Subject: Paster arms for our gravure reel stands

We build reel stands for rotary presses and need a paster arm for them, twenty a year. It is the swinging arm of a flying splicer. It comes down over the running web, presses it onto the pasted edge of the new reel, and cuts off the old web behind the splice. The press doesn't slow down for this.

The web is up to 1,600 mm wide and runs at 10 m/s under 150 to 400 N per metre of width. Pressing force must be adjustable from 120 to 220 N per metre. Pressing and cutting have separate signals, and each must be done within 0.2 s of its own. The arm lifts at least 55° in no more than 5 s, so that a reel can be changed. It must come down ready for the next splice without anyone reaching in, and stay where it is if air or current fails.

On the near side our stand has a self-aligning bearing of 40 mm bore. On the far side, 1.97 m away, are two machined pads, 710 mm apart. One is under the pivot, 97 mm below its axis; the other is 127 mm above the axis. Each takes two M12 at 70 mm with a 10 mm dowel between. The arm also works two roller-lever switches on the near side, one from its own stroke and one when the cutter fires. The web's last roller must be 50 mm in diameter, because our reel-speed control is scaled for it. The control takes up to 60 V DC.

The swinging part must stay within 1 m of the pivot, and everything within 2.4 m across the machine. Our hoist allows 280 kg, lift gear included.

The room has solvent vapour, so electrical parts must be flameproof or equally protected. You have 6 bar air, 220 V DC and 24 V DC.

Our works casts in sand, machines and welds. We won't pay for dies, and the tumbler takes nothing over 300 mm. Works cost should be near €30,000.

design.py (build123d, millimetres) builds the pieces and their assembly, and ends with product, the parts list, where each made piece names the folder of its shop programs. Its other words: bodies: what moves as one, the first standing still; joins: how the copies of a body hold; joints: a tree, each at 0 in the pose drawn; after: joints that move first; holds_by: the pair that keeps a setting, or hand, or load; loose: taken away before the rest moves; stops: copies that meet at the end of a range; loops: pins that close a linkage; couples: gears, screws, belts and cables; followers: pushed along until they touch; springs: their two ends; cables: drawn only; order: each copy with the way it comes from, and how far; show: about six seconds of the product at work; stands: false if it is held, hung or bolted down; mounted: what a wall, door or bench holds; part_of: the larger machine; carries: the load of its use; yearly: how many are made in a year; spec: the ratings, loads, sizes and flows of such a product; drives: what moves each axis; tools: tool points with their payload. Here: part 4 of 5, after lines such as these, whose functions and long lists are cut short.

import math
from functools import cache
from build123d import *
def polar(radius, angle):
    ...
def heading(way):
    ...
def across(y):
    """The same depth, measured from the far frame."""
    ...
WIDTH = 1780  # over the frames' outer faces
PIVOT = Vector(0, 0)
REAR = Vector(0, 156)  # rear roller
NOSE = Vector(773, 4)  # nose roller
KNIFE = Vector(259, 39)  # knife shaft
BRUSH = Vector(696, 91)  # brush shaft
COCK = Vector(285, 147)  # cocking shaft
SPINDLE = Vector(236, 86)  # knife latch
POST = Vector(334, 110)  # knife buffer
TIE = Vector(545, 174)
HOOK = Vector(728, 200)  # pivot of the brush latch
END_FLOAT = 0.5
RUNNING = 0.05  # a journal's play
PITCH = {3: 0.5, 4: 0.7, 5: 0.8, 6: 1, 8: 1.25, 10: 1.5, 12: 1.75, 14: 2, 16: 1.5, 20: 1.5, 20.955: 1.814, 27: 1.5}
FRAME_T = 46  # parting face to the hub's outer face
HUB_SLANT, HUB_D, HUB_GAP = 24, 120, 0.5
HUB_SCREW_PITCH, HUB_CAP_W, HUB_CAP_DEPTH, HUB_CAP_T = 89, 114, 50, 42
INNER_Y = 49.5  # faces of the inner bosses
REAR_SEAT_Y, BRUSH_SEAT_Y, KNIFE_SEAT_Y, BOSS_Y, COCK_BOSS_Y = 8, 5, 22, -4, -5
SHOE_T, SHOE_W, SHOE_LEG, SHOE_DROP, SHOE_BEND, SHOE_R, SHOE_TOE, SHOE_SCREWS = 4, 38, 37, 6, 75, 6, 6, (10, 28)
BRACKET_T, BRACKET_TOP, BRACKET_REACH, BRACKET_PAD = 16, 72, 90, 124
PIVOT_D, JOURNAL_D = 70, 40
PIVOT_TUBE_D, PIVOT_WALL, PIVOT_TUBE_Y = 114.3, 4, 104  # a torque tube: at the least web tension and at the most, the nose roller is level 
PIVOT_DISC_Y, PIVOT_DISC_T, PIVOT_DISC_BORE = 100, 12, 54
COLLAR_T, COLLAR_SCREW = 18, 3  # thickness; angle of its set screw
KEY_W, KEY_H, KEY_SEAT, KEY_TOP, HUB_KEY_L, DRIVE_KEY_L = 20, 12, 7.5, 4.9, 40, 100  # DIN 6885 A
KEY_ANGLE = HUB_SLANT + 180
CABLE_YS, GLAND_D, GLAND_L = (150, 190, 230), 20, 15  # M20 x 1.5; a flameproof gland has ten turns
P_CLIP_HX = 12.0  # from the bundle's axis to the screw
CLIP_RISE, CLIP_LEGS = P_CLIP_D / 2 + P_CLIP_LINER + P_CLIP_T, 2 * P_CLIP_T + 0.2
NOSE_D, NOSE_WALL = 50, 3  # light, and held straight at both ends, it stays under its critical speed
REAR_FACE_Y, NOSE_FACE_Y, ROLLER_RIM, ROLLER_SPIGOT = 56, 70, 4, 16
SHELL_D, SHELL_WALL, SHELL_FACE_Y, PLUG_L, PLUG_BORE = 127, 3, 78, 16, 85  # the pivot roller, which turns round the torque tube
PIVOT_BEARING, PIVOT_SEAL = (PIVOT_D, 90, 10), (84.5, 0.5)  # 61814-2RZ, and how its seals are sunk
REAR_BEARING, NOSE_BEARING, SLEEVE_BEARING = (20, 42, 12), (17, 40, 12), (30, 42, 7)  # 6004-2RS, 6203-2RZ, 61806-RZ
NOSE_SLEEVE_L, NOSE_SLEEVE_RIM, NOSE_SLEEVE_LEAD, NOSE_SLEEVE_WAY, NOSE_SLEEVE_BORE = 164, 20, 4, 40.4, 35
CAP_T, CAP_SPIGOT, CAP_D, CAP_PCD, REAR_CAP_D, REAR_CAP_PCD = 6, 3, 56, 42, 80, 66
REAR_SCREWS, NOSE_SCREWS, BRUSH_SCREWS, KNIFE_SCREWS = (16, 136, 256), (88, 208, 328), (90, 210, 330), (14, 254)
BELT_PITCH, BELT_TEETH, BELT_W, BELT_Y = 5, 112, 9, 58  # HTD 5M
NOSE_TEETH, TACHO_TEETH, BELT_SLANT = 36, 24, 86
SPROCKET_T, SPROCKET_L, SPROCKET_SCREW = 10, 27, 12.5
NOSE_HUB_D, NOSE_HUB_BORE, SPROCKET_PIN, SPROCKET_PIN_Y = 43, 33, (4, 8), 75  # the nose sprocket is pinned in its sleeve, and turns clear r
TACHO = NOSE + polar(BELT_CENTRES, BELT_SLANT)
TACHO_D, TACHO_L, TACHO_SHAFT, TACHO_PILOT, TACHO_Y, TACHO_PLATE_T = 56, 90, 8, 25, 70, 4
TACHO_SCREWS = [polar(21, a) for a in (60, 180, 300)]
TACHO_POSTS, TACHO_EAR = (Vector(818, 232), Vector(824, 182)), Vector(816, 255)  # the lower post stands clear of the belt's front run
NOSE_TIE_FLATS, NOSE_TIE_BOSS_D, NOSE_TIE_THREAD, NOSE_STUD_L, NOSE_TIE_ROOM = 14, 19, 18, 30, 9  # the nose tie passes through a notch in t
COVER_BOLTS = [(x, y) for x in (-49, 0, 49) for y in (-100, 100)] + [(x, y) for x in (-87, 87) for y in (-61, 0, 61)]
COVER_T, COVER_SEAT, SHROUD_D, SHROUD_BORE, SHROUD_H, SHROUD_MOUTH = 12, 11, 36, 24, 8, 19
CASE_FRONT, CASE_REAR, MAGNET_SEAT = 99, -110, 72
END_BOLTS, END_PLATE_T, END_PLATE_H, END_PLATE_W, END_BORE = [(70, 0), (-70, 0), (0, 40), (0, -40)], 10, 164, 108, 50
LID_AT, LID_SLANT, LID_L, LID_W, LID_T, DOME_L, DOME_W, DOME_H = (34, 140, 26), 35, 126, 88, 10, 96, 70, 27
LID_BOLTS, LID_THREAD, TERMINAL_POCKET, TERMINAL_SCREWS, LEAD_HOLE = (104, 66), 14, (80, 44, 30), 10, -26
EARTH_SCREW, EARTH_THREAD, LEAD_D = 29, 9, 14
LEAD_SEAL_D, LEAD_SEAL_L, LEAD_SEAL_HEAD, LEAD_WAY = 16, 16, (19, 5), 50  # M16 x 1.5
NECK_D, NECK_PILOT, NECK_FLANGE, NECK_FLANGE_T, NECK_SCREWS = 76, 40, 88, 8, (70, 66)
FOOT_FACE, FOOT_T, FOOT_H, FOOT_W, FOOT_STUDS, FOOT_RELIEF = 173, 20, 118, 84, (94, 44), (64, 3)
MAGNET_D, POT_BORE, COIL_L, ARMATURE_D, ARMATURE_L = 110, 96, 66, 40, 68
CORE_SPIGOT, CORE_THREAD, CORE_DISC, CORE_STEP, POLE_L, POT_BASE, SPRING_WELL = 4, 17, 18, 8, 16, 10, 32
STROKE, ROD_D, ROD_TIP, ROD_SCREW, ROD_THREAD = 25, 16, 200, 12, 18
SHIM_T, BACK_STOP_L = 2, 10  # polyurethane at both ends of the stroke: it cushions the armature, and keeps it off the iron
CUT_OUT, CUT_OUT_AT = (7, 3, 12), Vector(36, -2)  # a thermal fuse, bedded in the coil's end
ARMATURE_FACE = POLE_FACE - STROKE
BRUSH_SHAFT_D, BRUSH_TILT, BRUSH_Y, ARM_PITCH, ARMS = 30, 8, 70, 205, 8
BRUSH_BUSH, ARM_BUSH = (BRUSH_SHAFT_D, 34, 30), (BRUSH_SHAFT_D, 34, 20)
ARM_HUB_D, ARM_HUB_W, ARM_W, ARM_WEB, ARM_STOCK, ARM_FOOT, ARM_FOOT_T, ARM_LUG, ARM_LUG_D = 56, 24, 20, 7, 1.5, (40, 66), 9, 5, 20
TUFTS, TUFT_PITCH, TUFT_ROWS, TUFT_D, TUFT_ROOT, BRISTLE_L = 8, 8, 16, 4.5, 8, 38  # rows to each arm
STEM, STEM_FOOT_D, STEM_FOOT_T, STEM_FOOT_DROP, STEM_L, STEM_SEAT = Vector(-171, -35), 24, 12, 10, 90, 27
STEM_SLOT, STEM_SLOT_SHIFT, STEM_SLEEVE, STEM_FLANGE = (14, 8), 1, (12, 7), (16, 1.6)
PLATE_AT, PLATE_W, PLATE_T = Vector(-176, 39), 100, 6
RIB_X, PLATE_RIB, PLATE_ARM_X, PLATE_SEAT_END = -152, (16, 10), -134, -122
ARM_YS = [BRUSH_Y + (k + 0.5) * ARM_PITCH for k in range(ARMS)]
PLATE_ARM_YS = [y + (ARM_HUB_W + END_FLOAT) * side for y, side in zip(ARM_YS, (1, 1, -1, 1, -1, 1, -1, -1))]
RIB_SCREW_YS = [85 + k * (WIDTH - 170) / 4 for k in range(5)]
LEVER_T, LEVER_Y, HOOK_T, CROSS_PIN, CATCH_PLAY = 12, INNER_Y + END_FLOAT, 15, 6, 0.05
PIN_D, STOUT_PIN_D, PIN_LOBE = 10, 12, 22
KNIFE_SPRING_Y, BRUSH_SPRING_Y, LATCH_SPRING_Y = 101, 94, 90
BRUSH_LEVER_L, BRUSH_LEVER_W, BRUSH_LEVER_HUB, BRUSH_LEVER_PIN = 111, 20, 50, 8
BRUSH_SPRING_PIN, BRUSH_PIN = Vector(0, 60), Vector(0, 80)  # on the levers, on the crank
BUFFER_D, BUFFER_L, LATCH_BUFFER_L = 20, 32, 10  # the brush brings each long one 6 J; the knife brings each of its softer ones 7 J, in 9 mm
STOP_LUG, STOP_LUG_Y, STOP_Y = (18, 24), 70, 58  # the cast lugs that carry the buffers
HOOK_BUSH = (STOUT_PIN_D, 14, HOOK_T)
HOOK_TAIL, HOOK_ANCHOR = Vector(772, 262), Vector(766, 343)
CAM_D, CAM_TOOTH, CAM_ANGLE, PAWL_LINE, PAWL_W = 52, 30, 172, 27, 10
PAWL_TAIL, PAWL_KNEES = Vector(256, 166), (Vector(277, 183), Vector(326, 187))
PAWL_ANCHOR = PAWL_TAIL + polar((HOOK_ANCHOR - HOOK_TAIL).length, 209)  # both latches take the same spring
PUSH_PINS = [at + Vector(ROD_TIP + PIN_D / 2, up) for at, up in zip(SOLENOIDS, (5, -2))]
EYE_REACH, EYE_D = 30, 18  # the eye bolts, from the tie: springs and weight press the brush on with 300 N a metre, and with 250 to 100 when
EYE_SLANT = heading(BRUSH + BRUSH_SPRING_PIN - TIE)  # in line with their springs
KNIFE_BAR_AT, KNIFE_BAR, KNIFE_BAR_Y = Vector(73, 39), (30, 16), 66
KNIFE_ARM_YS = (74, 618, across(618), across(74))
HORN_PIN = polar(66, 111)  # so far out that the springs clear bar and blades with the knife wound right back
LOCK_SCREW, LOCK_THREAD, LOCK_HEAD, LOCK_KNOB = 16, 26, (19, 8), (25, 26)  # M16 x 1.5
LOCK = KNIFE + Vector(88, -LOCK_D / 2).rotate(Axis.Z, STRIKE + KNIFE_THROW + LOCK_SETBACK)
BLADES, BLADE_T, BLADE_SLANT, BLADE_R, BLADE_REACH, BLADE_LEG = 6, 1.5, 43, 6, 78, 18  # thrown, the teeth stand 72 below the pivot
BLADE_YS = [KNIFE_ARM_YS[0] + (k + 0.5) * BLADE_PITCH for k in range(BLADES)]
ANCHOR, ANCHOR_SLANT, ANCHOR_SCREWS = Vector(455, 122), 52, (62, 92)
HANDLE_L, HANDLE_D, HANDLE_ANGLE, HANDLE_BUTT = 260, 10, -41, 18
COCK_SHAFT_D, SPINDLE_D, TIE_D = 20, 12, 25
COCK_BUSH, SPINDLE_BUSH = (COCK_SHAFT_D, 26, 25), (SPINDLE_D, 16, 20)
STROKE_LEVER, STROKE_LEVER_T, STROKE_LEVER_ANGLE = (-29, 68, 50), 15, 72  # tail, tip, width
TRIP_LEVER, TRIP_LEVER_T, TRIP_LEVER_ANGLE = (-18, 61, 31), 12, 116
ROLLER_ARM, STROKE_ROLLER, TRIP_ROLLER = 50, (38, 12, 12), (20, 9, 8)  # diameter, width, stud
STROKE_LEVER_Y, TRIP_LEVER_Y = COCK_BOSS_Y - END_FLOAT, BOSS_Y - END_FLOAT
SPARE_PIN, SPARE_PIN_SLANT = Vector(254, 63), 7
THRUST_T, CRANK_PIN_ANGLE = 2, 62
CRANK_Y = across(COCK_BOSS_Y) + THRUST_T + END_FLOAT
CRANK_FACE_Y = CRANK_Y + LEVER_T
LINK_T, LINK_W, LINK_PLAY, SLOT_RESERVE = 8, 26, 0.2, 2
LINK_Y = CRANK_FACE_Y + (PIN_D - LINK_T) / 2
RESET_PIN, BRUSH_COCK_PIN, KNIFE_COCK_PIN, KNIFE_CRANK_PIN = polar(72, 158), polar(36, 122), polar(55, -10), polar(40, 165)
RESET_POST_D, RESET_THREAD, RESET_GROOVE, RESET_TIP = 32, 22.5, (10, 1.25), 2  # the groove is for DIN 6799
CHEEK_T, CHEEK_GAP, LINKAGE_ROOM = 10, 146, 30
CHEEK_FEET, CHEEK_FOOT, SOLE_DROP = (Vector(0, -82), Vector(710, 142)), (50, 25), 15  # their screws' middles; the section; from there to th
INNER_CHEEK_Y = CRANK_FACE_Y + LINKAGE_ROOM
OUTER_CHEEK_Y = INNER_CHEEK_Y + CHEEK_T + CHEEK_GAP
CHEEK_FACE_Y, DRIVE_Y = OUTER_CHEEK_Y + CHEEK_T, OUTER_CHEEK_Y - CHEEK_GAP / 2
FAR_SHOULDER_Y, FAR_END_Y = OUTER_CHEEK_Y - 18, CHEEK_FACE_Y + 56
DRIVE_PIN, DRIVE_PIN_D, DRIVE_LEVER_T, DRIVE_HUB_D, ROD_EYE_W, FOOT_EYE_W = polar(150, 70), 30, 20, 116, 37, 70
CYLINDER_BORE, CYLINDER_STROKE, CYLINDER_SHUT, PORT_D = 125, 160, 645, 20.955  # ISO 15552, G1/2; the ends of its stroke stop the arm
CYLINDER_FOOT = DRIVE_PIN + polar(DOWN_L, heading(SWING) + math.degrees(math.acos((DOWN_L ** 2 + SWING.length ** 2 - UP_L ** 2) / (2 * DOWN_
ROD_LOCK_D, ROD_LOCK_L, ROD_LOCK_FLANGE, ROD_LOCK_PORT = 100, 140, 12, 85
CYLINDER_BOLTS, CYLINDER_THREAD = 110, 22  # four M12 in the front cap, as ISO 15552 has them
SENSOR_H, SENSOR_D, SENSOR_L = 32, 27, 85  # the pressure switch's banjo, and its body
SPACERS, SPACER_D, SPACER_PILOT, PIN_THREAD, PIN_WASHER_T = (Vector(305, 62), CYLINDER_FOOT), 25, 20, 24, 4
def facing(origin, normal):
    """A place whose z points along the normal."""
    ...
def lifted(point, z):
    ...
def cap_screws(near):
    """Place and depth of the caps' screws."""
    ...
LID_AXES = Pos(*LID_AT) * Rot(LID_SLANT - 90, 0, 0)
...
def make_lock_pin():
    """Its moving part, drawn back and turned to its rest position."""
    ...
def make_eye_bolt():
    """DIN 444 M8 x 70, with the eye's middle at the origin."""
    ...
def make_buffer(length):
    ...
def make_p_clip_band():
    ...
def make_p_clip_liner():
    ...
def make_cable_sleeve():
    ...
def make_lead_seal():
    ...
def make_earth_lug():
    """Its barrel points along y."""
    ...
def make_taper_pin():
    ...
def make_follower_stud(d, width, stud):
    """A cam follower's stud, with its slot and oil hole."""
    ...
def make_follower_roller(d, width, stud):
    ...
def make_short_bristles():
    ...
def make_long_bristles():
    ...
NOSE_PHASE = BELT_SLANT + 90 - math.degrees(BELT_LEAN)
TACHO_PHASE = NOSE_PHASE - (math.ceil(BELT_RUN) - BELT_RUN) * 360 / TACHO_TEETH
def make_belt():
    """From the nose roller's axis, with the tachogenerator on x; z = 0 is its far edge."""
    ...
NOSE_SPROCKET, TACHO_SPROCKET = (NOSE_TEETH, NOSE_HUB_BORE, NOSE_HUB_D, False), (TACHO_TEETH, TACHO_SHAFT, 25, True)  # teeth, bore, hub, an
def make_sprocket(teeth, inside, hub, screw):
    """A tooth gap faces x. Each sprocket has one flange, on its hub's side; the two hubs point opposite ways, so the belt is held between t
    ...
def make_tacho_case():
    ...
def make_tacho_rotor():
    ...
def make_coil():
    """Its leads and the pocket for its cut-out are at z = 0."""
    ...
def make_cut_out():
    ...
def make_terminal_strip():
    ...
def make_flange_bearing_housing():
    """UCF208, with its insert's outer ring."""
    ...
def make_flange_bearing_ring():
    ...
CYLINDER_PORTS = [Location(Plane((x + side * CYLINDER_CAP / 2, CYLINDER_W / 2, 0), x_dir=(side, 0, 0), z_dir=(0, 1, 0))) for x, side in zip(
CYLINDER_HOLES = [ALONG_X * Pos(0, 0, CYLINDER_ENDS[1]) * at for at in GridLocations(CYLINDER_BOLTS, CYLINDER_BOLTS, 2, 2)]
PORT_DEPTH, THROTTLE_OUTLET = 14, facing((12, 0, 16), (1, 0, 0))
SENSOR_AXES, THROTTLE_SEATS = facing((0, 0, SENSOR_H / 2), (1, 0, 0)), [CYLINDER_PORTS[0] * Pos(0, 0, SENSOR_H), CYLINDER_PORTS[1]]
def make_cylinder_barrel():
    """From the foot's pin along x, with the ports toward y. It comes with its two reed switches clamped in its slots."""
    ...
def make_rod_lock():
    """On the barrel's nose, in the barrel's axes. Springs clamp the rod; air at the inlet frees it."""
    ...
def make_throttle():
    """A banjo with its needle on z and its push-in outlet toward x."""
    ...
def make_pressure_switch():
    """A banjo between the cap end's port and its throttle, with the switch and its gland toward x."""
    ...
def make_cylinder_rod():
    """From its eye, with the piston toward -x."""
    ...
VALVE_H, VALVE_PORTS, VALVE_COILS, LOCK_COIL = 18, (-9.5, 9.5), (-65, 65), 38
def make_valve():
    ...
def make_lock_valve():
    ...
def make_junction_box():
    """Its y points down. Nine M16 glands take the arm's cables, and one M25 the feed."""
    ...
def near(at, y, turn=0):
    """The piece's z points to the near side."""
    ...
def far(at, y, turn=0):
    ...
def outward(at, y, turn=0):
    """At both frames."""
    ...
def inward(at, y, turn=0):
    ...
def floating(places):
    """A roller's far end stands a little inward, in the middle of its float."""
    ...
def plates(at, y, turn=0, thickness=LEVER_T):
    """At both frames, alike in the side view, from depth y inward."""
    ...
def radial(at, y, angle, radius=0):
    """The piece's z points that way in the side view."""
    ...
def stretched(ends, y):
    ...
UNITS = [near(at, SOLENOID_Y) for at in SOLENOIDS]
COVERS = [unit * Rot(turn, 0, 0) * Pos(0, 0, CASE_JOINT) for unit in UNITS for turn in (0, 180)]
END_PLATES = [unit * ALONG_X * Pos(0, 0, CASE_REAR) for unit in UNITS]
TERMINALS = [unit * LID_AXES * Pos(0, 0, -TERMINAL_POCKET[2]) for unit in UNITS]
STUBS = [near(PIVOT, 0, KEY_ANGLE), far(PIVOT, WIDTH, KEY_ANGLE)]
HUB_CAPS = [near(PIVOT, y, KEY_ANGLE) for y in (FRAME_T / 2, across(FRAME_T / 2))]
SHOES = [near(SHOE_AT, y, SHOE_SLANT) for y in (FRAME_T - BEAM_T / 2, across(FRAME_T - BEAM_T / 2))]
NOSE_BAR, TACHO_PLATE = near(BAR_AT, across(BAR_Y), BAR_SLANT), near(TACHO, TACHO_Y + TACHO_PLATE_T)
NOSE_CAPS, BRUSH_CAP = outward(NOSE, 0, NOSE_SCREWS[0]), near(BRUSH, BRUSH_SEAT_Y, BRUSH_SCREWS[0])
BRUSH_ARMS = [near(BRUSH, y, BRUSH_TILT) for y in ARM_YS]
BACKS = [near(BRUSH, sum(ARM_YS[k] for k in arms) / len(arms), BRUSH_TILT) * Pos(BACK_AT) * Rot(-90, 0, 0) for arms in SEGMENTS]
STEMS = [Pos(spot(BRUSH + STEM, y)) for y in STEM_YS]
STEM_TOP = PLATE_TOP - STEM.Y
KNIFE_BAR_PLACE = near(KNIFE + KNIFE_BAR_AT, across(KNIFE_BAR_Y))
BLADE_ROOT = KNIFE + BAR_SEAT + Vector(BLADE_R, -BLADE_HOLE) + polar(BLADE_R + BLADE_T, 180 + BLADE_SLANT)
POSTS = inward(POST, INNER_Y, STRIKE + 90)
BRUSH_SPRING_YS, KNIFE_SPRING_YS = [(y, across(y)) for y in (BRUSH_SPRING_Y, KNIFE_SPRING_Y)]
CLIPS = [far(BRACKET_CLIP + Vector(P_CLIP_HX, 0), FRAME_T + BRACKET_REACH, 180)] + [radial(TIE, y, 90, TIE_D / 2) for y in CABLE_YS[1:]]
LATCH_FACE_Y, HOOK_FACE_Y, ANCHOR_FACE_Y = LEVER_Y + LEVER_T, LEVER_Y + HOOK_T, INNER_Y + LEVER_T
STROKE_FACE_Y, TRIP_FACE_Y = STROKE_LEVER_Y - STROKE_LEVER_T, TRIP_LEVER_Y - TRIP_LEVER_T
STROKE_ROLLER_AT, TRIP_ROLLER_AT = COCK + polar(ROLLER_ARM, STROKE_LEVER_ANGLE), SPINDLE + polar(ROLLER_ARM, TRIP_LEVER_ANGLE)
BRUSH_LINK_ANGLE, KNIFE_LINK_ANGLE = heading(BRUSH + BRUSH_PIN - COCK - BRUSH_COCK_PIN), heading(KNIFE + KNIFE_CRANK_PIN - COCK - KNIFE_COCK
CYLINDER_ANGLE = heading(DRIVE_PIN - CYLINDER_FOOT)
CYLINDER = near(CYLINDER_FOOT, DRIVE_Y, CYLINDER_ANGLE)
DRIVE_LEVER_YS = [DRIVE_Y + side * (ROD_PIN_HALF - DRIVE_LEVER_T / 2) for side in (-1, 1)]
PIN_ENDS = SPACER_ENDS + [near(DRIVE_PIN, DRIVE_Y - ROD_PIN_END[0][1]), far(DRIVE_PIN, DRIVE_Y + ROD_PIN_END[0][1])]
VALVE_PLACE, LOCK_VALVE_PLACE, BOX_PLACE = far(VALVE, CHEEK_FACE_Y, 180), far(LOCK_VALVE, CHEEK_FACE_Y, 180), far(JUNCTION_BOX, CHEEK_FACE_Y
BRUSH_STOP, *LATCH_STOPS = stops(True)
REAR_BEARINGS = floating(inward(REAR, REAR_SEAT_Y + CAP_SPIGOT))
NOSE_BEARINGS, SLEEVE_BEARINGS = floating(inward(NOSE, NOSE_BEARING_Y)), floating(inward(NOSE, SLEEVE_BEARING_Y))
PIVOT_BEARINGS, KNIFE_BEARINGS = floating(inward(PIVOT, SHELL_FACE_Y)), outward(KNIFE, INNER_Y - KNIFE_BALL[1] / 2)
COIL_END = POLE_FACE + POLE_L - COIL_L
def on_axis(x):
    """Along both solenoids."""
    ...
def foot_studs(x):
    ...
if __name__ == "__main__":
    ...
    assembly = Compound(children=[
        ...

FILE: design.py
        *[NOSE_BAR * at * make_cap_screw(6, 16) for at in NOSE_BAR_HOLES],  # Nose bar screw
        *[at * make_nose_shoe() for at in SHOES],  # Nose shoe
        *[at * facing((x, -SHOE_T, 0), (0, -1, 0)) * make_button_screw(12) for at in SHOES for x in SHOE_SCREWS],  # Shoe screw

        far(PIVOT, PIVOT_TUBE_Y, HUB_SLANT) * make_pivot_tube(),  # Pivot tube-1
        *[at * make_pivot_disc() for at in inward(PIVOT, PIVOT_DISC_Y)],  # Pivot disc
        STUBS[0] * make_near_stub(),  # Near stub-1
        STUBS[1] * make_far_stub(),  # Far stub-1
        *[at * key_seat(-FRAME_T / 2) * make_key(HUB_KEY_L) for at in STUBS],  # Hub key
        *[at * Location(Plane((-HUB_GAP, HUB_SCREW_PITCH / 2, 0), x_dir=(0, 1, 0), z_dir=(1, 0, 0))) * make_hub_packing() for at in HUB_CAPS],  # Hub packing
        *[at * make_hub_cap() for at in HUB_CAPS],  # Hub cap
        *[at * facing((HUB_CAP_DEPTH, side * HUB_SCREW_PITCH / 2, 0), (1, 0, 0)) * make_cap_screw(10, 70) for at in HUB_CAPS for side in (1, -1)],  # Hub screw
        *[at * make_pivot_collar() for at in outward(PIVOT, 0, COLLAR_SCREW)],  # Pivot collar
        *[radial(PIVOT, y, COLLAR_SCREW, SEAT_D / 2 + 20) * make_set_screw(8, 20) for y in (-COLLAR_T / 2, across(-COLLAR_T / 2))],  # Collar screw
        *[at * make_cable_sleeve() for at in (STUBS[0] * CABLE_ENTRY, far(PIVOT, FAR_END_Y))],  # Cable sleeve
        *[at * make_p_clip_band() for at in CLIPS],  # Clip band
        *[at * make_p_clip_liner() for at in CLIPS],  # Clip liner
        *[at * Pos(P_CLIP_HX, 0, CLIP_LEGS) * make_ring(5.3, 10, 1) for at in CLIPS],  # Clip washer
        *[at * Pos(P_CLIP_HX, 0, CLIP_LEGS + 1) * make_button_screw(12) for at in CLIPS],  # Clip screw

        far(PIVOT, SHELL_FACE_Y + ROLLER_RIM) * make_pivot_shell(),  # Pivot shell-1
        *[at * make_shell_plug() for at in floating(outward(PIVOT, SHELL_FACE_Y))],  # Shell plug
        *[at * make_inner_ring(*PIVOT_BEARING) for at in PIVOT_BEARINGS],  # Pivot inner ring
        *[at * make_pivot_outer_ring() for at in PIVOT_BEARINGS],  # Pivot outer ring
        *[at * make_circlip() for at in (near(PIVOT, SHELL_FACE_Y), far(PIVOT, SHELL_FACE_Y + PIVOT_BEARING[2]), far(PIVOT, across(SHELL_FACE_Y)))],  # Pivot circlip
        far(REAR, REAR_FACE_Y + ROLLER_RIM) * make_rear_tube(),  # Rear tube-1
        *[at * make_rear_journal() for at in floating(outward(REAR, REAR_FACE_Y))],  # Rear journal
        *[at * make_inner_ring(*REAR_BEARING) for at in REAR_BEARINGS],  # Rear inner ring
        *[at * make_outer_ring(*REAR_BEARING) for at in REAR_BEARINGS],  # Rear outer ring
        *[at * make_rear_cap() for at in outward(REAR, REAR_SEAT_Y, REAR_SCREWS[0])],  # Rear cap
        far(NOSE, NOSE_FACE_Y + NOSE_SLEEVE_RIM) * make_nose_tube(),  # Nose tube-1
        *[at * make_nose_sleeve() for at in floating(outward(NOSE, NOSE_FACE_Y, NOSE_PHASE))],  # Nose sleeve
        *[at * make_nose_journal() for at in inward(NOSE, 0)],  # Nose journal
        *[at * make_inner_ring(*NOSE_BEARING) for at in NOSE_BEARINGS],  # Nose inner ring
        *[at * make_outer_ring(*NOSE_BEARING) for at in NOSE_BEARINGS],  # Nose outer ring
        *[at * make_inner_ring(*SLEEVE_BEARING) for at in SLEEVE_BEARINGS],  # Sleeve inner ring
        *[at * make_outer_ring(*SLEEVE_BEARING) for at in SLEEVE_BEARINGS],  # Sleeve outer ring
        *[at * make_nose_cap() for at in NOSE_CAPS],  # Nose cap
        BRUSH_CAP * make_bearing_cap(),  # Bearing cap-1
        far(BRUSH, across(BRUSH_SEAT_Y), BRUSH_SCREWS[0]) * make_open_cap(),  # Open cap-1
        near(KNIFE, KNIFE_SEAT_Y) * make_knife_cap(),  # Knife cap-1
        *[at * make_countersunk_screw(4, 14) for at in [near(p, y - CAP_T) for p, y in cap_screws(True)] + [far(p, across(y - CAP_T)) for p, y in cap_screws(False)]],  # Cap screw
        *[at * Pos(0, 0, CAP_T) * make_grease_nipple() for at in NOSE_CAPS + [BRUSH_CAP, near(KNIFE, KNIFE_SEAT_Y)]],  # Grease nipple

        far(NOSE, BELT_Y, NOSE_PHASE) * make_sprocket(*NOSE_SPROCKET),  # Nose sprocket-1
        radial(NOSE, SPROCKET_PIN_Y, NOSE_PHASE, (NOSE_D + NOSE_HUB_BORE) / 4) * make_spring_pin(*SPROCKET_PIN),  # Sprocket pin-1
        near(TACHO, BELT_Y, TACHO_PHASE) * make_sprocket(*TACHO_SPROCKET),  # Tacho sprocket-1
        radial(TACHO, BELT_Y - SPROCKET_SCREW, TACHO_PHASE, TACHO_SHAFT / 2 + 8) * make_set_screw(5, 8),  # Sprocket screw-1
        near(NOSE, BELT_Y + BELT_W / 2, BELT_SLANT) * make_belt(),  # Belt-1
        TACHO_PLATE * make_tacho_plate(),  # Tacho plate-1
        TACHO_PLATE * make_tacho_case(),  # Tacho case-1
        TACHO_PLATE * make_tacho_rotor(),  # Tacho rotor-1
        *[near(TACHO + at, TACHO_Y) * make_countersunk_screw(4, 10) for at in TACHO_SCREWS],  # Tacho screw
        *[far(at, TACHO_Y + TACHO_PLATE_T) * make_ring(6.4, 12, 1.6) for at in TACHO_POSTS],  # Tacho plate washer
        *[far(at, TACHO_Y + TACHO_PLATE_T + 1.6) * make_cap_screw(6, 16) for at in TACHO_POSTS],  # Tacho plate screw

        *[at * make_solenoid_body() for at in UNITS],  # Solenoid body
        *[at * make_solenoid_cover() for at in COVERS],  # Solenoid cover
        *[at * Pos(x, y, COVER_SEAT) * make_hex_bolt(8, 22) for at in COVERS for x, y in COVER_BOLTS],  # Cover bolt
        *[at * LID_AXES * make_terminal_lid() for at in UNITS],  # Terminal lid
        *[at * LID_AXES * Pos(0, 0, LID_T - 1) * bolt * make_hex_bolt(6, 20) for at in UNITS for bolt in GridLocations(*LID_BOLTS, 2, 2)],  # Lid bolt
        *[at * make_terminal_strip() for at in TERMINALS],  # Terminal strip
        *[at * Pos(side * TERMINAL_SCREWS / 2, 0, 2.5) * make_cap_screw(3, 8) for at in TERMINALS for side in (1, -1)],  # Terminal screw
        *[at * Pos(LEAD_HOLE, 0) * make_lead_seal() for at in TERMINALS],  # Lead seal
        *[at * Pos(EARTH_SCREW, 0) * make_earth_lug() for at in TERMINALS],  # Earth lug
        *[at * Pos(EARTH_SCREW, 0, 0.75) * make_ring(4.3, 8, 0.5) for at in TERMINALS],  # Earth washer
        *[at * Pos(EARTH_SCREW, 0, 1.25) * make_cap_screw(4, 8) for at in TERMINALS],  # Earth screw
        *[at * GLAND_AXES * make_cable_gland() for at in UNITS],  # Solenoid gland
        *[at * make_end_plate() for at in END_PLATES],  # End plate
        *[at * Pos(0, 0, END_STOP) * make_buffer(BACK_STOP_L) for at in END_PLATES],  # Back stop
        *[at * facing((x, y, -END_PLATE_T), (0, 0, -1)) * make_countersunk_screw(8, 20) for at in END_PLATES for x, y in END_BOLTS],  # End screw
        *[at * make_neck_flange() for at in on_axis(CASE_FRONT)],  # Neck flange
        *[at * make_neck() for at in on_axis(NECK_FACE)],  # Neck
        *[at * make_neck_foot() for at in on_axis(FOOT_FACE - FOOT_T)],  # Neck foot
        *[at * make_bush(*ROD_BUSH) for at in on_axis(FOOT_FACE - 5 - ROD_BUSH[2])],  # Rod bush
        *[at * screw * make_cap_screw(6, 20) for at in on_axis(NECK_FACE) for screw in GridLocations(*NECK_SCREWS, 2, 2)],  # Neck screw
        *[at * make_magnet_core() for at in on_axis(MAGNET_SEAT)],  # Magnet core
        *[at * make_magnet_pot() for at in on_axis(COIL_END - POT_BASE)],  # Magnet pot
        *[at * make_coil() for at in on_axis(COIL_END)],  # Coil
        *[at * Pos(CUT_OUT_AT) * make_cut_out() for at in on_axis(COIL_END)],  # Cut-out
        *[at * make_armature() for at in on_axis(ARMATURE_BACK)],  # Armature
        *[at * make_ring(ROD_D, ARMATURE_D - 2, SHIM_T) for at in on_axis(ARMATURE_FACE - SHIM_T)],  # Residual shim
        *[at * make_push_rod() for at in on_axis(ARMATURE_FACE - SHIM_T)],  # Push rod
        *[at * make_rod_spring() for at in on_axis(ARMATURE_FACE)],  # Rod spring
        *[at * make_stud(10, 50) for at in foot_studs(FOOT_FACE + BRACKET_T - 50)],  # Foot stud
        *[at * make_ring(10.5, 20, 2) for at in foot_studs(FOOT_FACE - FOOT_T)],  # Foot washer
        *[at * make_split_ring(11.1, 18.1, 2.2, 0.5) for at in foot_studs(FOOT_FACE - FOOT_T - 2)],  # Foot spring washer
        *[at * make_nut(10) for at in foot_studs(FOOT_FACE - FOOT_T - 4.2)],  # Foot nut

        near(BRUSH, CRANK_FACE_Y) * make_brush_shaft(),  # Brush shaft-1
        *[at * make_bush(*BRUSH_BUSH) for at in outward(BRUSH, INNER_Y)],  # Brush bush
        *[at * make_brush_lever() for at in plates(BRUSH, LEVER_Y, thickness=HOOK_T)],  # Brush lever
        near(BRUSH, CRANK_FACE_Y) * make_brush_crank(),  # Brush crank-1
        *[near(BRUSH, y) * make_plate_arm() for y in PLATE_ARM_YS],  # Plate arm
        *[radial(BRUSH, y, angle) * make_spring_pin(d, 50) for y, angle, d in BRUSH_SHAFT[3][:2]],  # Brush lever pin
        *[radial(BRUSH, y, angle) * make_spring_pin(d, 50) for y, angle, d in BRUSH_SHAFT[3][2:]],  # Brush pin
        *[at * make_arm_spacer() for at in inward(BRUSH, HOOK_FACE_Y)],  # Arm spacer
        near(BRUSH + PLATE_AT, across(BRUSH_Y)) * make_brush_plate(),  # Brush plate-1
        near(BRUSH + Vector(RIB_X, PLATE_TOP + PLATE_RIB[1] / 2), across(BRUSH_Y)) * make_plate_rib(),  # Plate rib-1
        *[radial(BRUSH + Vector(RIB_X, PLATE_TOP - PLATE_T), y, -90) * make_cap_screw(8, 16) for y in RIB_SCREW_YS],  # Rib screw
        *[radial(BRUSH + Vector(PLATE_ARM_X, PLATE_TOP - PLATE_T), y, -90) * make_cap_screw(6, 16) for y in PLATE_ARM_YS],  # Plate screw
        *[at * make_brush_arm() for at in BRUSH_ARMS],  # Brush arm
        *[at * Pos(0, 0, -ARM_BUSH[2] / 2) * make_bush(*ARM_BUSH) for at in BRUSH_ARMS],  # Arm bush
        *[at * make_short_back() for at in BACKS[::4]],  # Short back
        *[at * make_long_back() for at in BACKS[1:4]],  # Long back
        *[at * make_short_bristles() for at in BACKS[::4]],  # Short bristles
        *[at * make_long_bristles() for at in BACKS[1:4]],  # Long bristles
        *[at * screw * make_wood_screw() for at in BRUSH_ARMS for screw in ARM_FOOT_HOLES],  # Back screw
        *[near(BRUSH + STEM, y - ARM_LUG) * make_stem_foot() for y in ARM_YS],  # Stem foot
        *[near(BRUSH + STEM, y - ARM_LUG - STEM_FOOT_T) * make_countersunk_screw(6, 20) for y in ARM_YS],  # Stem screw
        *[at * Pos(0, 0, STEM_L + 5) * make_stud(6, STEM_L) for at in STEMS],  # Stem
        *[at * Pos(0, 0, STEM_FOOT_D / 2) * make_nut(6) for at in STEMS],  # Stem nut
        *[at * Pos(0, 0, STEM_TOP) * make_ring(6.4, 16, 1.6) for at in STEMS],  # Stem washer
        *[at * Pos(0, 0, STEM_SEAT) * make_stem_spring() for at in STEMS],  # Stem spring
        *[at * Pos(0, 0, STEM_SEAT) * make_stem_sleeve() for at in STEMS],  # Stem sleeve
        *[at * Pos(0, 0, z) * Rot(turn, 0, 0) * make_lock_nut() for z, turn in ((STEM_SEAT - STEM_FLANGE[1], 180), (STEM_TOP + 1.6, 0)) for at in STEMS],  # Stem lock nut
        *[radial(BRUSH_STOP[0], y, BRUSH_STOP[1]) * make_buffer(BUFFER_L) for y in (STOP_Y, across(STOP_Y))],  # Brush buffer
        *[radial(at, STOP_Y, angle) * make_buffer(LATCH_BUFFER_L) for at, angle in LATCH_STOPS],  # Latch buffer
        *[radial(TIE, y, EYE_SLANT, EYE_REACH) * make_eye_bolt() for y in BRUSH_SPRING_YS],  # Eye bolt
        *[radial(TIE, y, EYE_SLANT + angle, TIE_D / 2) * make_nut(8) for angle in (0, 180) for y in BRUSH_SPRING_YS],  # Eye nut
        *[stretched(BRUSH_SPRING_ENDS, y) * make_brush_spring() for y in BRUSH_SPRING_YS],  # Brush spring
        near(HOOK, HOOK_FACE_Y) * make_brush_latch(),  # Brush latch-1
        near(HOOK, HOOK_FACE_Y) * make_bush(STOUT_PIN_D + RUNNING, *HOOK_BUSH[1:]),  # Hook bush-1
        far(HOOK, INNER_Y) * make_shoulder_screw(STOUT_PIN_D, HOOK_T + 1),  # Latch pivot-1

        far(KNIFE, KNIFE_SHOULDER_Y + ROLLER_RIM) * make_knife_shaft(),  # Knife shaft-1
        near(KNIFE, KNIFE_SHOULDER_Y) * make_cam_journal(),  # Cam journal-1
        far(KNIFE, across(KNIFE_SHOULDER_Y)) * make_crank_journal(),  # Crank journal-1
        *[at * make_knife_inner_ring() for at in KNIFE_BEARINGS],  # Knife inner ring
        *[at * make_knife_outer_ring() for at in KNIFE_BEARINGS],  # Knife outer ring
        near(KNIFE, LATCH_FACE_Y, CAM_ANGLE) * make_knife_cam(),  # Knife cam-1
        *[near(KNIFE, y + LEVER_T / 2) * make_knife_lever() for y in KNIFE_ARM_YS[::3]],  # Knife lever
        *[near(KNIFE, y + LEVER_T / 2) * make_knife_arm() for y in KNIFE_ARM_YS[1:3]],  # Knife arm
        near(KNIFE, CRANK_FACE_Y) * make_knife_crank(),  # Knife crank-1
        radial(KNIFE, KNIFE_CRANK_MIDDLE, HANDLE_ANGLE, HANDLE_BUTT) * make_hand_lever(),  # Hand lever-1
        far(LOCK, WIDTH) * make_lock_body(),  # Lock body-1
        far(LOCK, WIDTH) * make_lock_pin(),  # Lock pin-1
        *[radial(KNIFE, y, angle) * make_spring_pin(CROSS_PIN, 40) for y, angle in ((LEVER_MIDDLE, CAM_ANGLE + 90), (KNIFE_CRANK_MIDDLE, CRANK_PIN_ANGLE))],  # Knife pin
        KNIFE_BAR_PLACE * make_knife_bar(),  # Knife bar-1
        *[radial(KNIFE + BAR_SEAT, y, 0, KNIFE_BAR[0]) * make_countersunk_screw(6, 40) for y in KNIFE_ARM_YS],  # Knife bar screw
        *[radial(BLADE_ROOT, y, BLADE_SLANT) * make_blade() for y in BLADE_YS],  # Blade
        *[radial(KNIFE + BAR_SEAT, y, 180, BLADE_T) * make_button_screw(12) for y in BLADE_SCREW_YS],  # Blade screw
        *[at * make_buffer_post() for at in POSTS],  # Buffer post
        *[at * POST_FACE * make_buffer(BUFFER_L) for at in POSTS],  # Knife buffer
        *[at * make_countersunk_screw(12, 70) for at in outward(POST, BOSS_Y)],  # Post screw

        *[at * make_spring_anchor() for at in inward(ANCHOR, INNER_Y, ANCHOR_SLANT)],  # Spring anchor
        *[at * make_cap_screw(8, 25) for r in ANCHOR_SCREWS for at in inward(ANCHOR + polar(r, ANCHOR_SLANT), ANCHOR_FACE_Y)],  # Anchor screw
        *[stretched(KNIFE_SPRING_ENDS, y) * make_knife_spring() for y in KNIFE_SPRING_YS],  # Knife spring
        near(SPINDLE, LATCH_FACE_Y) * make_latch_spindle(),  # Latch spindle-1
        *[at * make_bush(*SPINDLE_BUSH) for at in (far(SPINDLE, BOSS_Y), near(SPINDLE, INNER_Y))],  # Spindle bush
        near(SPINDLE, LATCH_FACE_Y, CAM_ANGLE) * make_knife_latch(),  # Knife latch-1
        near(SPINDLE, TRIP_LEVER_Y, TRIP_LEVER_ANGLE) * make_trip_lever(),  # Trip lever-1
        *[radial(SPINDLE, y, angle) * make_spring_pin(d, 24) for y, angle, d in SPINDLE_SHAFT[3]],  # Spindle pin
        near(TRIP_ROLLER_AT, TRIP_FACE_Y, 60) * make_follower_stud(*TRIP_ROLLER),  # Trip stud-1
        near(TRIP_ROLLER_AT, TRIP_FACE_Y - END_FLOAT) * make_follower_roller(*TRIP_ROLLER),  # Trip roller-1
        radial(SPARE_PIN, BOSS_Y - 4.1, 180 + SPARE_PIN_SLANT) * make_taper_pin(),  # Taper pin-1
        *[at * make_shoulder_screw(PIN_D, 40) for at in (far(PUSH_PINS[0], LATCH_FACE_Y), far(PAWL_TAIL, LATCH_FACE_Y), far(PUSH_PINS[1], HOOK_FACE_Y), far(HOOK_TAIL, HOOK_FACE_Y))],  # Latch pin
        *[at * make_shoulder_screw(PIN_D, 40) for at in inward(KNIFE + HORN_PIN, KNIFE_ARM_YS[0] + LEVER_T / 2)],  # Horn pin
        *[at * make_shoulder_screw(STOUT_PIN_D, 40) for at in inward(BRUSH + BRUSH_SPRING_PIN, HOOK_FACE_Y)],  # Lever pin
        *[at * make_shoulder_screw(PIN_D, 50) for at in inward(ANCHOR, ANCHOR_FACE_Y) + [far(PAWL_ANCHOR, INNER_Y), far(HOOK_ANCHOR, INNER_Y)]],  # Anchor pin
        *[stretched(ends, LATCH_SPRING_Y) * make_latch_spring() for ends in (PAWL_SPRING_ENDS, HOOK_SPRING_ENDS)],  # Latch spring

        near(COCK, CRANK_FACE_Y) * make_cocking_shaft(),  # Cocking shaft-1
        *[at * make_bush(*COCK_BUSH) for at in inward(COCK, COCK_BOSS_Y)],  # Cocking bush
        near(COCK, CRANK_Y) * make_ring(COCK_SHAFT_D, 28, THRUST_T),  # Thrust washer-1
        near(COCK, CRANK_FACE_Y) * make_cocking_crank(),  # Cocking crank-1
        radial(COCK, CRANK_MIDDLE, CRANK_PIN_ANGLE) * make_spring_pin(CROSS_PIN, 40),  # Crank pin-1
        near(COCK, STROKE_LEVER_Y, STROKE_LEVER_ANGLE) * make_stroke_lever(),  # Stroke lever-1
        radial(COCK, STROKE_LEVER_Y - STROKE_LEVER_T / 2, STROKE_LEVER_ANGLE + 180, (COCK_SHAFT_D - RUNNING) / 2 + 25) * make_cap_screw(8, 25),  # Stroke lever screw-1
        near(COCK, STROKE_FACE_Y) * make_ring(6.4, 30, 1.5),  # End washer-1
        near(COCK, STROKE_FACE_Y - 1.5) * make_cap_screw(6, 12),  # End washer screw-1
        near(STROKE_ROLLER_AT, STROKE_FACE_Y, 35) * make_follower_stud(*STROKE_ROLLER),  # Stroke stud-1
        near(STROKE_ROLLER_AT, STROKE_FACE_Y - END_FLOAT) * make_follower_roller(*STROKE_ROLLER),  # Stroke roller-1
        near(RESET_PIN, LINK_Y + LINK_T, heading(COCK)) * make_reset_link(),  # Reset link-1
        near(COCK + BRUSH_COCK_PIN, LINK_Y + LINK_T, BRUSH_LINK_ANGLE) * make_brush_link(),  # Brush link-1
        near(COCK + KNIFE_COCK_PIN, LINK_Y + LINK_T, KNIFE_LINK_ANGLE) * make_knife_link(),  # Knife link-1
        *[far(at, CRANK_FACE_Y) * make_shoulder_screw(PIN_D, PIN_D) for at in [COCK + p for p in COCK_PINS] + [BRUSH + BRUSH_PIN, KNIFE + KNIFE_CRANK_PIN]],  # Link pin
        near(RESET_PIN, INNER_CHEEK_Y) * make_reset_pin(),  # Reset pin-1
        near(RESET_PIN, INNER_CHEEK_Y - RESET_CLIP) * make_split_ring(RESET_GROOVE[0], 20, 1.2, 8.7),  # Reset clip-1

        near(PIVOT, INNER_CHEEK_Y + CHEEK_T) * make_inner_cheek(),  # Inner cheek-1
        near(PIVOT, CHEEK_FACE_Y) * make_outer_cheek(),  # Outer cheek-1
        *[near(at, DRIVE_Y) * make_cheek_foot() for at in CHEEK_FEET],  # Cheek foot
        *[place(at, y) * make_cap_screw(10, 30) for place, y in ((near, INNER_CHEEK_Y), (far, CHEEK_FACE_Y)) for at in CHEEK_HOLES],  # Cheek screw
        *[near(at, DRIVE_Y) * make_cheek_spacer() for at in SPACERS],  # Cheek spacer
        *[at * make_ring(10.5, 40, PIN_WASHER_T) for at in PIN_ENDS],  # Pin washer
        *[at * Pos(0, 0, PIN_WASHER_T) * make_hex_bolt(10, 25) for at in PIN_ENDS],  # Pin bolt
        *[at * make_foot_sleeve() for at in (far(CYLINDER_FOOT, INNER_CHEEK_Y + CHEEK_T), near(CYLINDER_FOOT, OUTER_CHEEK_Y))],  # Foot sleeve
        CYLINDER * make_cylinder_barrel(),  # Cylinder barrel-1
        CYLINDER * make_rod_lock(),  # Rod lock-1
        *[CYLINDER * at * Pos(0, 0, ROD_LOCK_FLANGE) * make_cap_screw(12, 30) for at in CYLINDER_HOLES],  # Rod lock screw
        CYLINDER * CYLINDER_PORTS[0] * make_pressure_switch(),  # Pressure switch-1
        *[CYLINDER * seat * make_throttle() for seat in THROTTLE_SEATS],  # Throttle
        near(DRIVE_PIN, DRIVE_Y, CYLINDER_ANGLE) * make_cylinder_rod(),  # Cylinder rod-1
        near(DRIVE_PIN, DRIVE_Y) * make_rod_pin(),  # Rod pin-1
        STUBS[1] * key_seat(DRIVE_Y - WIDTH) * make_key(DRIVE_KEY_L),  # Drive key-1
        *[near(PIVOT, y + DRIVE_LEVER_T / 2, KEY_ANGLE) * make_drive_lever() for y in DRIVE_LEVER_YS],  # Drive lever
        *[radial(PIVOT, y, KEY_ANGLE, PIVOT_D / 2 - KEY_SEAT + KEY_H + 16) * make_set_screw(8, 16) for y in DRIVE_LEVER_YS],  # Drive lever screw
        far(PIVOT, CHEEK_FACE_Y) * make_flange_bearing_housing(),  # Bearing housing-1
        far(PIVOT, CHEEK_FACE_Y, 90) * make_flange_bearing_ring(),  # Bearing ring-1
        radial(PIVOT, CHEEK_FACE_Y + 43.2, 90, JOURNAL / 2 + 8) * make_set_screw(8, 8),  # Bearing ring screw-1
        *[far(at, CHEEK_FACE_Y + 16) * make_hex_bolt(14, 40) for at in FLANGE_HOLES],  # Bearing bolt
        *[near(at, OUTER_CHEEK_Y) * make_nut(14) for at in FLANGE_HOLES],  # Bearing nut
        VALVE_PLACE * make_valve(),  # Valve-1
        LOCK_VALVE_PLACE * make_lock_valve(),  # Lock valve-1
        *[far(at, CHEEK_FACE_Y + VALVE_H) * make_cap_screw(3, 25) for at in VALVE_HOLES],  # Valve screw
        BOX_PLACE * make_junction_box(),  # Junction box-1
        *[far(at, CHEEK_FACE_Y + 4) * make_cap_screw(4, 12) for at in BOX_HOLES],  # Box screw
    ])


# Parts list

A356, IRON, ALLOY, S235, S355, C45 = "aluminium A356", "cast iron", "aluminium 6061-T6", "mild steel S235", "structural steel S355", "steel C45"
CASE_STEEL, SPRING_STEEL = "case-hardening steel 16MnCr5", "spring steel"
GREY, DARK, BRIGHT, ZINC_STEEL, BLACKENED = "#c9cbca paint", "dark grey paint", "bright steel", "zinc steel", "blackened steel"
MADE = {
    "Near frame": (1, A356, GREY), "Far frame": (1, A356, GREY), "Hub cap": (2, ALLOY, GREY), "Hub packing": (2, S235, BRIGHT), "Tie": (1, S235, DARK),
    "Nose tie": (1, S235, DARK), "Nose bar": (1, ALLOY, GREY), "Nose shoe": (2, S235, ZINC_STEEL), "Tacho plate": (1, S235, ZINC_STEEL),
    "Pivot tube": (1, S355, BRIGHT), "Pivot disc": (2, S355, BRIGHT), "Near stub": (1, S355, BRIGHT), "Far stub": (1, S355, BRIGHT), "Pivot collar": (2, S355, BRIGHT),
    "Pivot shell": (1, ALLOY, "anodised aluminium"), "Shell plug": (2, ALLOY, "aluminium"),
    "Rear tube": (1, S355, "chrome"), "Rear journal": (2, S355, "chrome"), "Nose tube": (1, ALLOY, "anodised aluminium"), "Nose sleeve": (2, ALLOY, "aluminium"), "Nose journal": (2, S355, BRIGHT),
    "Rear cap": (2, S235, BRIGHT), "Nose cap": (2, S235, BRIGHT), "Bearing cap": (1, S235, BRIGHT), "Open cap": (1, S235, BRIGHT), "Knife cap": (1, S235, BRIGHT),
    "Solenoid body": (2, IRON, GREY), "Solenoid cover": (4, IRON, GREY), "Terminal lid": (2, IRON, GREY), "End plate": (2, IRON, GREY),
    "Neck": (2, S235, "#9b9d9d paint"), "Neck flange": (2, S235, GREY), "Neck foot": (2, S235, GREY),
    "Magnet core": (2, S235, ZINC_STEEL), "Magnet pot": (2, S235, ZINC_STEEL), "Armature": (2, S235, ZINC_STEEL), "Push rod": (2, "stainless steel 304", "stainless steel"),
    "Brush shaft": (1, C45, BRIGHT), "Brush lever": (2, CASE_STEEL, BLACKENED), "Brush crank": (1, S355, BLACKENED), "Brush latch": (1, CASE_STEEL, BLACKENED), "Arm spacer": (2, S235, ZINC_STEEL),
    "Plate arm": (ARMS, A356, GREY), "Brush arm": (ARMS, A356, GREY), "Brush plate": (1, ALLOY, "aluminium"), "Plate rib": (1, ALLOY, GREY),
    "Short back": (2, "beech", "beech"), "Long back": (3, "beech", "beech"), "Stem foot": (ARMS, S235, ZINC_STEEL), "Stem sleeve": (ARMS, S235, ZINC_STEEL),
    "Knife shaft": (1, S355, DARK), "Cam journal": (1, S355, DARK), "Crank journal": (1, S355, DARK),
    "Knife cam": (1, CASE_STEEL, BLACKENED), "Knife latch": (1, CASE_STEEL, BLACKENED), "Latch spindle": (1, C45, BRIGHT),
    "Knife lever": (2, S355, DARK), "Knife arm": (2, S355, DARK), "Knife bar": (1, ALLOY, "aluminium"), "Blade": (BLADES, SPRING_STEEL, BLACKENED),
    "Buffer post": (2, S235, BLACKENED), "Spring anchor": (2, S355, BLACKENED), "Knife crank": (1, S355, ZINC_STEEL), "Hand lever": (1, C45, ZINC_STEEL),
    "Cocking shaft": (1, C45, BRIGHT), "Cocking crank": (1, S355, BLACKENED), "Stroke lever": (1, S235, ZINC_STEEL), "Trip lever": (1, S235, ZINC_STEEL),
    "Reset link": (1, S355, BLACKENED), "Brush link": (1, S355, BLACKENED), "Knife link": (1, S355, BLACKENED), "Reset pin": (1, C45, BLACKENED),
    "Inner cheek": (1, S355, DARK), "Outer cheek": (1, S355, DARK), "Cheek foot": (2, S235, BLACKENED), "Cheek spacer": (2, C45, BLACKENED), "Foot sleeve": (2, S235, BLACKENED),
    "Drive lever": (2, S355, BLACKENED), "Rod pin": (1, C45, BLACKENED),
    "Stem spring": (ARMS, SPRING_STEEL, BRIGHT), "Rod spring": (2, SPRING_STEEL, BRIGHT), "Brush spring": (2, SPRING_STEEL, BLACKENED),
    "Knife spring": (2, SPRING_STEEL, BLACKENED), "Latch spring": (2, SPRING_STEEL, BLACKENED),
}
STANDARD = {
    "Tie screw": (2, "ISO10642 M12x75"), "Post screw": (2, "ISO10642 M12x70"), "Nose bar screw": (2, "ISO4762 M6x16"), "Shoe screw": (4, "ISO7380 M5x12"),
    "Hub screw": (4, "ISO4762 M10x70"), "Collar screw": (2, "ISO4026 M8x20"), "Cap screw": (20, "ISO10642 M4x14"),
    "Sprocket screw": (1, "ISO4026 M5x8"), "Tacho screw": (3, "ISO10642 M4x10"), "Tacho plate screw": (2, "ISO4762 M6x16"), "Tacho plate washer": (2, "ISO7089 M6"),
    "Cover bolt": (48, "ISO4017 M8x22"), "Lid bolt": (8, "ISO4017 M6x20"), "Terminal screw": (4, "ISO4762 M3x8"), "End screw": (8, "ISO10642 M8x20"),
    "Neck screw": (8, "ISO4762 M6x20"), "Foot stud": (8, "ROD M10x50"), "Foot washer": (8, "ISO7089 M10"), "Foot nut": (8, "ISO4032 M10"),
    "Rib screw": (5, "ISO4762 M8x16"), "Plate screw": (ARMS, "ISO4762 M6x16"), "Back screw": (2 * ARMS, "WOOD 4x25"), "Stem screw": (ARMS, "ISO10642 M6x20"),
    "Stem": (ARMS, f"ROD M6x{STEM_L}"), "Stem nut": (ARMS, "ISO4032 M6"), "Stem lock nut": (2 * ARMS, "ISO7040 M6"), "Eye nut": (4, "ISO4032 M8"),
    "Knife bar screw": (4, "ISO10642 M6x40"), "Blade screw": (3 * BLADES, "ISO7380 M5x12"), "Anchor screw": (4, "ISO4762 M8x25"),
    "Stroke lever screw": (1, "ISO4762 M8x25"), "End washer screw": (1, "ISO4762 M6x12"), "Pin bolt": (7, "ISO4017 M10x25"), "Drive lever screw": (2, "ISO4026 M8x16"),
    "Bearing ring screw": (1, "ISO4026 M8x8"), "Bearing bolt": (4, "ISO4017 M14x40"), "Bearing nut": (4, "ISO4032 M14"), "Valve screw": (4, "ISO4762 M3x25"), "Box screw": (2, "ISO4762 M4x12"),
    "Earth screw": (2, "ISO4762 M4x8"), "Clip screw": (3, "ISO7380 M5x12"), "Clip washer": (3, "ISO7089 M5"), "Reset clip": (1, "DIN6799 10"), "Cheek screw": (8, "ISO4762 M10x30"),
    "Rod lock screw": (4, "ISO4762 M12x30"), "Nose tie stud": (1, f"ISO4026 M8x{NOSE_STUD_L}"), "Nose tie washer": (1, "ISO7089 M8"), "Nose tie screw": (1, "ISO4762 M8x70"),
}
PAINTED_OVER = ("Tie screw", "Post screw", "Hub screw", "Cover bolt", "Lid bolt", "End screw")


def thread(male, d, start, end):
    return {"male": male, "d": d, "pitch": PITCH[d], "from": list(start), "to": list(end)}


def sold(count, name, material="steel", finish=ZINC_STEEL, threads=(), **more):
    return count, {"bought": name, "material": material, "finish": finish, **({"threads": list(threads)} if threads else {}), **more}


def sold_shoulder_screw(count, d, length):
    size, reach = SHOULDERS[d][:2]
    return sold(count, f"shoulder screw {d} x {length}, M{size}, ISO 7379, 12.9", "alloy steel 12.9", BLACKENED, [thread(True, size, (0, 0, -3), (0, 0, -reach))])


def sold_bush(count, sizes, wrapped=False):
    kind = ("wrapped composite", "mild steel strip with sintered bronze and PTFE lining", "tin-plated steel") if wrapped else ("sintered bronze", "sintered bronze SINT-A50, oil-soaked", "bronze")
    return sold(count, "{} bush {} x {} x {}".format(kind[0], *sizes), *kind[1:])


def sold_spring_pin(count, d, length):
    return sold(count, f"slotted spring pin ISO 8752 {d} x {length}, heavy duty", SPRING_STEEL, "oiled spring steel")


def sold_sprocket(teeth, inside, hub, screw):
    name = f"toothed-belt sprocket HTD 5M for a {BELT_W} mm belt, {teeth} teeth, one flange, bore {inside}" + ("" if screw else f", hub {hub} h6 with a {SPROCKET_PIN[0]} pin hole")
    return sold(1, name, C45, "steel", [thread(False, 5, (hub / 2, 0, SPROCKET_SCREW), (inside / 2, 0, SPROCKET_SCREW))] * screw)


def sold_buffer(length, grams, shore=90):
    return sold(2, f"polyurethane buffer {BUFFER_D} x {length}, {shore} Shore A, with M6 stud", "rubber", "black rubber", [thread(True, 6, (0, 0, 0), (0, 0, -8))], grams=grams)


def sold_rings(roller, name):
    return {f"{roller} {ring} ring": sold(2, name, "bearing steel 100Cr6", BRIGHT) for ring in ("inner", "outer")}


def sold_follower(d, width, stud, fixed):
    return sold(1, f"cam follower {d} x {width}, stud M{stud}", "bearing steel 100Cr6", "steel" if fixed else BRIGHT, [thread(True, stud, (0, 0, 0), (0, 0, -stud - 2))] * fixed)


AIR_CYLINDER = ("ISO air cylinder 125 x 160, cushioned, rod extended by 100, with foot eye and adjustable rod eye, 7363 N at 6 bar, "
                "fitted with a spring-applied rod lock that holds 8600 N, and two encapsulated Ex reed switches, 24 V DC")
PLUNGER = "index plunger M16 x 1.5, extended pin 10, travel 10, with rest position"
P_CLIP = "P-clip 7 mm, band 12 wide, rubber-lined steel, M5"
TACHOGENERATOR, BEARING_UNIT = "flameproof DC tachogenerator, 10 V at 1000 rpm, up to 6000 rpm, for a belt pull of 60 N", "self-aligning ball bearing, 40 bore, in a square four-bolt housing"
BOUGHT = {
    "Hub key": sold(2, f"parallel key DIN6885 A 20 x 12 x {HUB_KEY_L}", C45, BRIGHT), "Drive key": sold(1, f"parallel key DIN6885 A 20 x 12 x {DRIVE_KEY_L}", C45, BRIGHT),
    "Solenoid gland": sold(2, f"flameproof brass cable gland M20 x 1.5, thread {GLAND_L} long, cable 6 to 9 mm", "brass", "nickel-plated", [thread(True, GLAND_D, (0, 0, 0), (0, 0, -GLAND_L))], grams=75),
    **sold_rings("Pivot", "sealed ball bearing 61814-2RZ C4, 70 x 90 x 10"), **sold_rings("Knife", "spherical plain bearing GE 20, 20 x 35 x 16, PTFE-lined"),
    "Pivot circlip": sold(3, "shaft circlip DIN 471 70 x 2.5, groove 67 x 2.65", SPRING_STEEL, "blackened spring steel", grams=22, flexible=True),
    **sold_rings("Rear", "sealed ball bearing 6004-2RS, 20 x 42 x 12"), **sold_rings("Nose", "sealed ball bearing 6203-2RZ C3, 17 x 40 x 12"),
    **sold_rings("Sleeve", "ball bearing 61806-RZ C3, sealed on its outer side, 30 x 42 x 7"),
    "Foot spring washer": sold(8, "spring lock washer M10, DIN 127 B, 10.2 x 18.1 x 2.2", finish=BLACKENED),
    "Lock body": sold(1, PLUNGER, threads=[thread(True, LOCK_SCREW, (0, 0, 0), (0, 0, -LOCK_THREAD))], grams=40),
    "Lock pin": sold(1, PLUNGER, "steel pin, blackened, with a pa6 knob", "black", grams=60),
    "Grease nipple": sold(4, "short cone-head lubricator, M6", threads=[thread(True, 6, (0, 0, 0), (0, 0, -4.5))]),
    "Nose sprocket": sold_sprocket(*NOSE_SPROCKET), "Tacho sprocket": sold_sprocket(*TACHO_SPROCKET),
    "Belt": sold(1, f"antistatic toothed belt HTD 5M, {BELT_TEETH * BELT_PITCH} long, {BELT_W} wide", "rubber", "black rubber", grams=21, flexible=True),
    "Tacho case": sold(1, TACHOGENERATOR, finish="black paint", threads=[thread(False, 4, p, lifted(p, -9)) for p in TACHO_SCREWS], grams=950),
    "Tacho rotor": sold(1, TACHOGENERATOR, finish=BRIGHT, grams=30),
    "Terminal strip": sold(2, "terminal strip, 3 poles, 4 mm2, 450 V, 32 A", "pa6", "white plastic", grams=11),
    "Coil": sold(2, "solenoid coil 220 V DC 400 W, short duty, on a brass guide tube, with suppressor diode", "copper", "copper", grams=2200),
    "Cut-out": sold(2, "thermal fuse, opens at 130 C, 250 V DC 5 A", "ceramic", "white", grams=1),
    "Lead seal": sold(2, "flameproof line bushing M16 x 1.5, 2 cores", "brass", "nickel-plated", [thread(True, LEAD_SEAL_D, (0, 0, 0), (0, 0, -LEAD_SEAL_L))], grams=25),
    "Earth washer": sold(2, "serrated lock washer DIN 6798 A 4.3"),
    "Earth lug": sold(2, "crimp ring terminal M4, bare, 1.5 mm2", "copper, tinned", "tin", grams=0.6),
    "Clip band": sold(3, P_CLIP, ZINC_STEEL, grams=4.7), "Clip liner": sold(3, P_CLIP, "rubber", "black rubber", grams=0.8, flexible=True),
    "Cable sleeve": sold(2, "flanged cable sleeve 20 x 16 x 15", "rubber", "black rubber"),
    "Rod bush": sold_bush(2, ROD_BUSH), "Cocking bush": sold_bush(2, COCK_BUSH), "Spindle bush": sold_bush(2, SPINDLE_BUSH),
    "Brush bush": sold_bush(2, BRUSH_BUSH, True), "Arm bush": sold_bush(ARMS, ARM_BUSH, True), "Hook bush": sold_bush(1, HOOK_BUSH, True),
    "Brush pin": sold_spring_pin(ARMS + 1, CROSS_PIN, 50), "Brush lever pin": sold_spring_pin(2, BRUSH_LEVER_PIN, 50), "Knife pin": sold_spring_pin(2, CROSS_PIN, 40),
    "Crank pin": sold_spring_pin(1, CROSS_PIN, 40), "Spindle pin": sold_spring_pin(2, SPINDLE_PIN, 24), "Sprocket pin": sold_spring_pin(1, *SPROCKET_PIN),
    "Short bristles": sold(2, f"{TUFTS * TUFT_ROWS} stapled tufts of white hog bristle", "bristle", "#efe9d8 plastic", grams=70),
    "Long bristles": sold(3, f"{2 * TUFTS * TUFT_ROWS} stapled tufts of white hog bristle", "bristle", "#efe9d8 plastic", grams=140),
    "Stem washer": sold(ARMS, "wide washer 6.4 x 16 x 1.6"), "End washer": sold(1, "penny washer M6, 30 x 1.5"), "Pin washer": sold(7, f"heavy washer 10.5 x 40 x {PIN_WASHER_T}"),
    "Residual shim": sold(2, f"polyurethane washer {ROD_D} x {ARMATURE_D - 2} x {SHIM_T}, 90 Shore A", "rubber", "black rubber"), "Thrust washer": sold(1, "shim ring 20 x 28 x 2, DIN 988", finish=BRIGHT),
    "Brush buffer": sold_buffer(BUFFER_L, 18), "Knife buffer": sold_buffer(BUFFER_L, 18, 80), "Latch buffer": sold_buffer(LATCH_BUFFER_L, 10), "Back stop": sold_buffer(BACK_STOP_L, 10),
    "Eye bolt": sold(2, "eye bolt DIN 444 B M8 x 70", threads=[thread(True, 8, (0, 0, -7.5), (0, 0, -70))]),
    "Taper pin": sold(1, "taper pin ISO 2339 8 x 32", finish=BRIGHT),
    "Latch pivot": sold_shoulder_screw(1, STOUT_PIN_D, HOOK_T + 1), "Link pin": sold_shoulder_screw(5, PIN_D, PIN_D),
    "Latch pin": sold_shoulder_screw(4, PIN_D, 40), "Horn pin": sold_shoulder_screw(2, PIN_D, 40), "Lever pin": sold_shoulder_screw(2, STOUT_PIN_D, 40), "Anchor pin": sold_shoulder_screw(4, PIN_D, 50),
    "Stroke stud": sold_follower(*STROKE_ROLLER, True), "Stroke roller": sold_follower(*STROKE_ROLLER, False),
    "Trip stud": sold_follower(*TRIP_ROLLER, True), "Trip roller": sold_follower(*TRIP_ROLLER, False),
    "Cylinder barrel": sold(1, AIR_CYLINDER, "aluminium", "anodised aluminium", grams=7420,
                            threads=[thread(False, d, at.position, (at * Pos(0, 0, -depth)).position)
                                     for d, depth, places in ((PORT_D, PORT_DEPTH, CYLINDER_PORTS), (12, CYLINDER_THREAD, CYLINDER_HOLES)) for at in places]),
    "Cylinder rod": sold(1, AIR_CYLINDER, "chromed steel C45", "chrome", grams=4500),
    "Rod lock": sold(1, AIR_CYLINDER, "aluminium", "anodised aluminium", grams=3600),
    "Throttle": sold(2, "one-way exhaust flow control G1/2, push-in 8 mm", "brass", "nickel-plated", [thread(True, PORT_D, (0, 0, 0), (0, 0, -10))], grams=110),
    "Pressure switch": sold(1, "encapsulated Ex pressure switch on a G1/2 banjo, closes at 5.5 bar, opens at 3.5, 24 V DC", "brass", "nickel-plated",
                            [thread(True, PORT_D, (0, 0, 0), (0, 0, -10)), thread(False, PORT_D, (0, 0, SENSOR_H), (0, 0, SENSOR_H - PORT_DEPTH))], grams=280),
    "Bearing housing": sold(1, BEARING_UNIT, IRON, DARK, grams=1620),
    "Bearing ring": sold(1, BEARING_UNIT, "bearing steel 100Cr6", BRIGHT, [thread(False, 8, (25.9, 0, 43.2), (JOURNAL_D / 2, 0, 43.2))], grams=280),
    "Valve": sold(1, "pneumatic solenoid valve 5/3, G1/8, 24 V DC, two encapsulated Ex coils, pressure centre (both outlets fed), with push-in fittings and silencers", "aluminium", "black plastic", grams=240),
    "Lock valve": sold(1, "pneumatic solenoid valve 3/2, G1/8, 24 V DC, encapsulated Ex coil, normally closed, with push-in fittings and silencer", "aluminium", "black plastic", grams=130),

    "Junction box": sold(1, "increased-safety junction box 160 x 110 x 60 with 20 terminals, 9 glands M16 and a gland M25 for cable 11 to 17 mm", "aluminium", DARK, grams=1100),
}
COUNTS = {name: entry[0] for name, entry in (MADE | STANDARD | BOUGHT).items()}
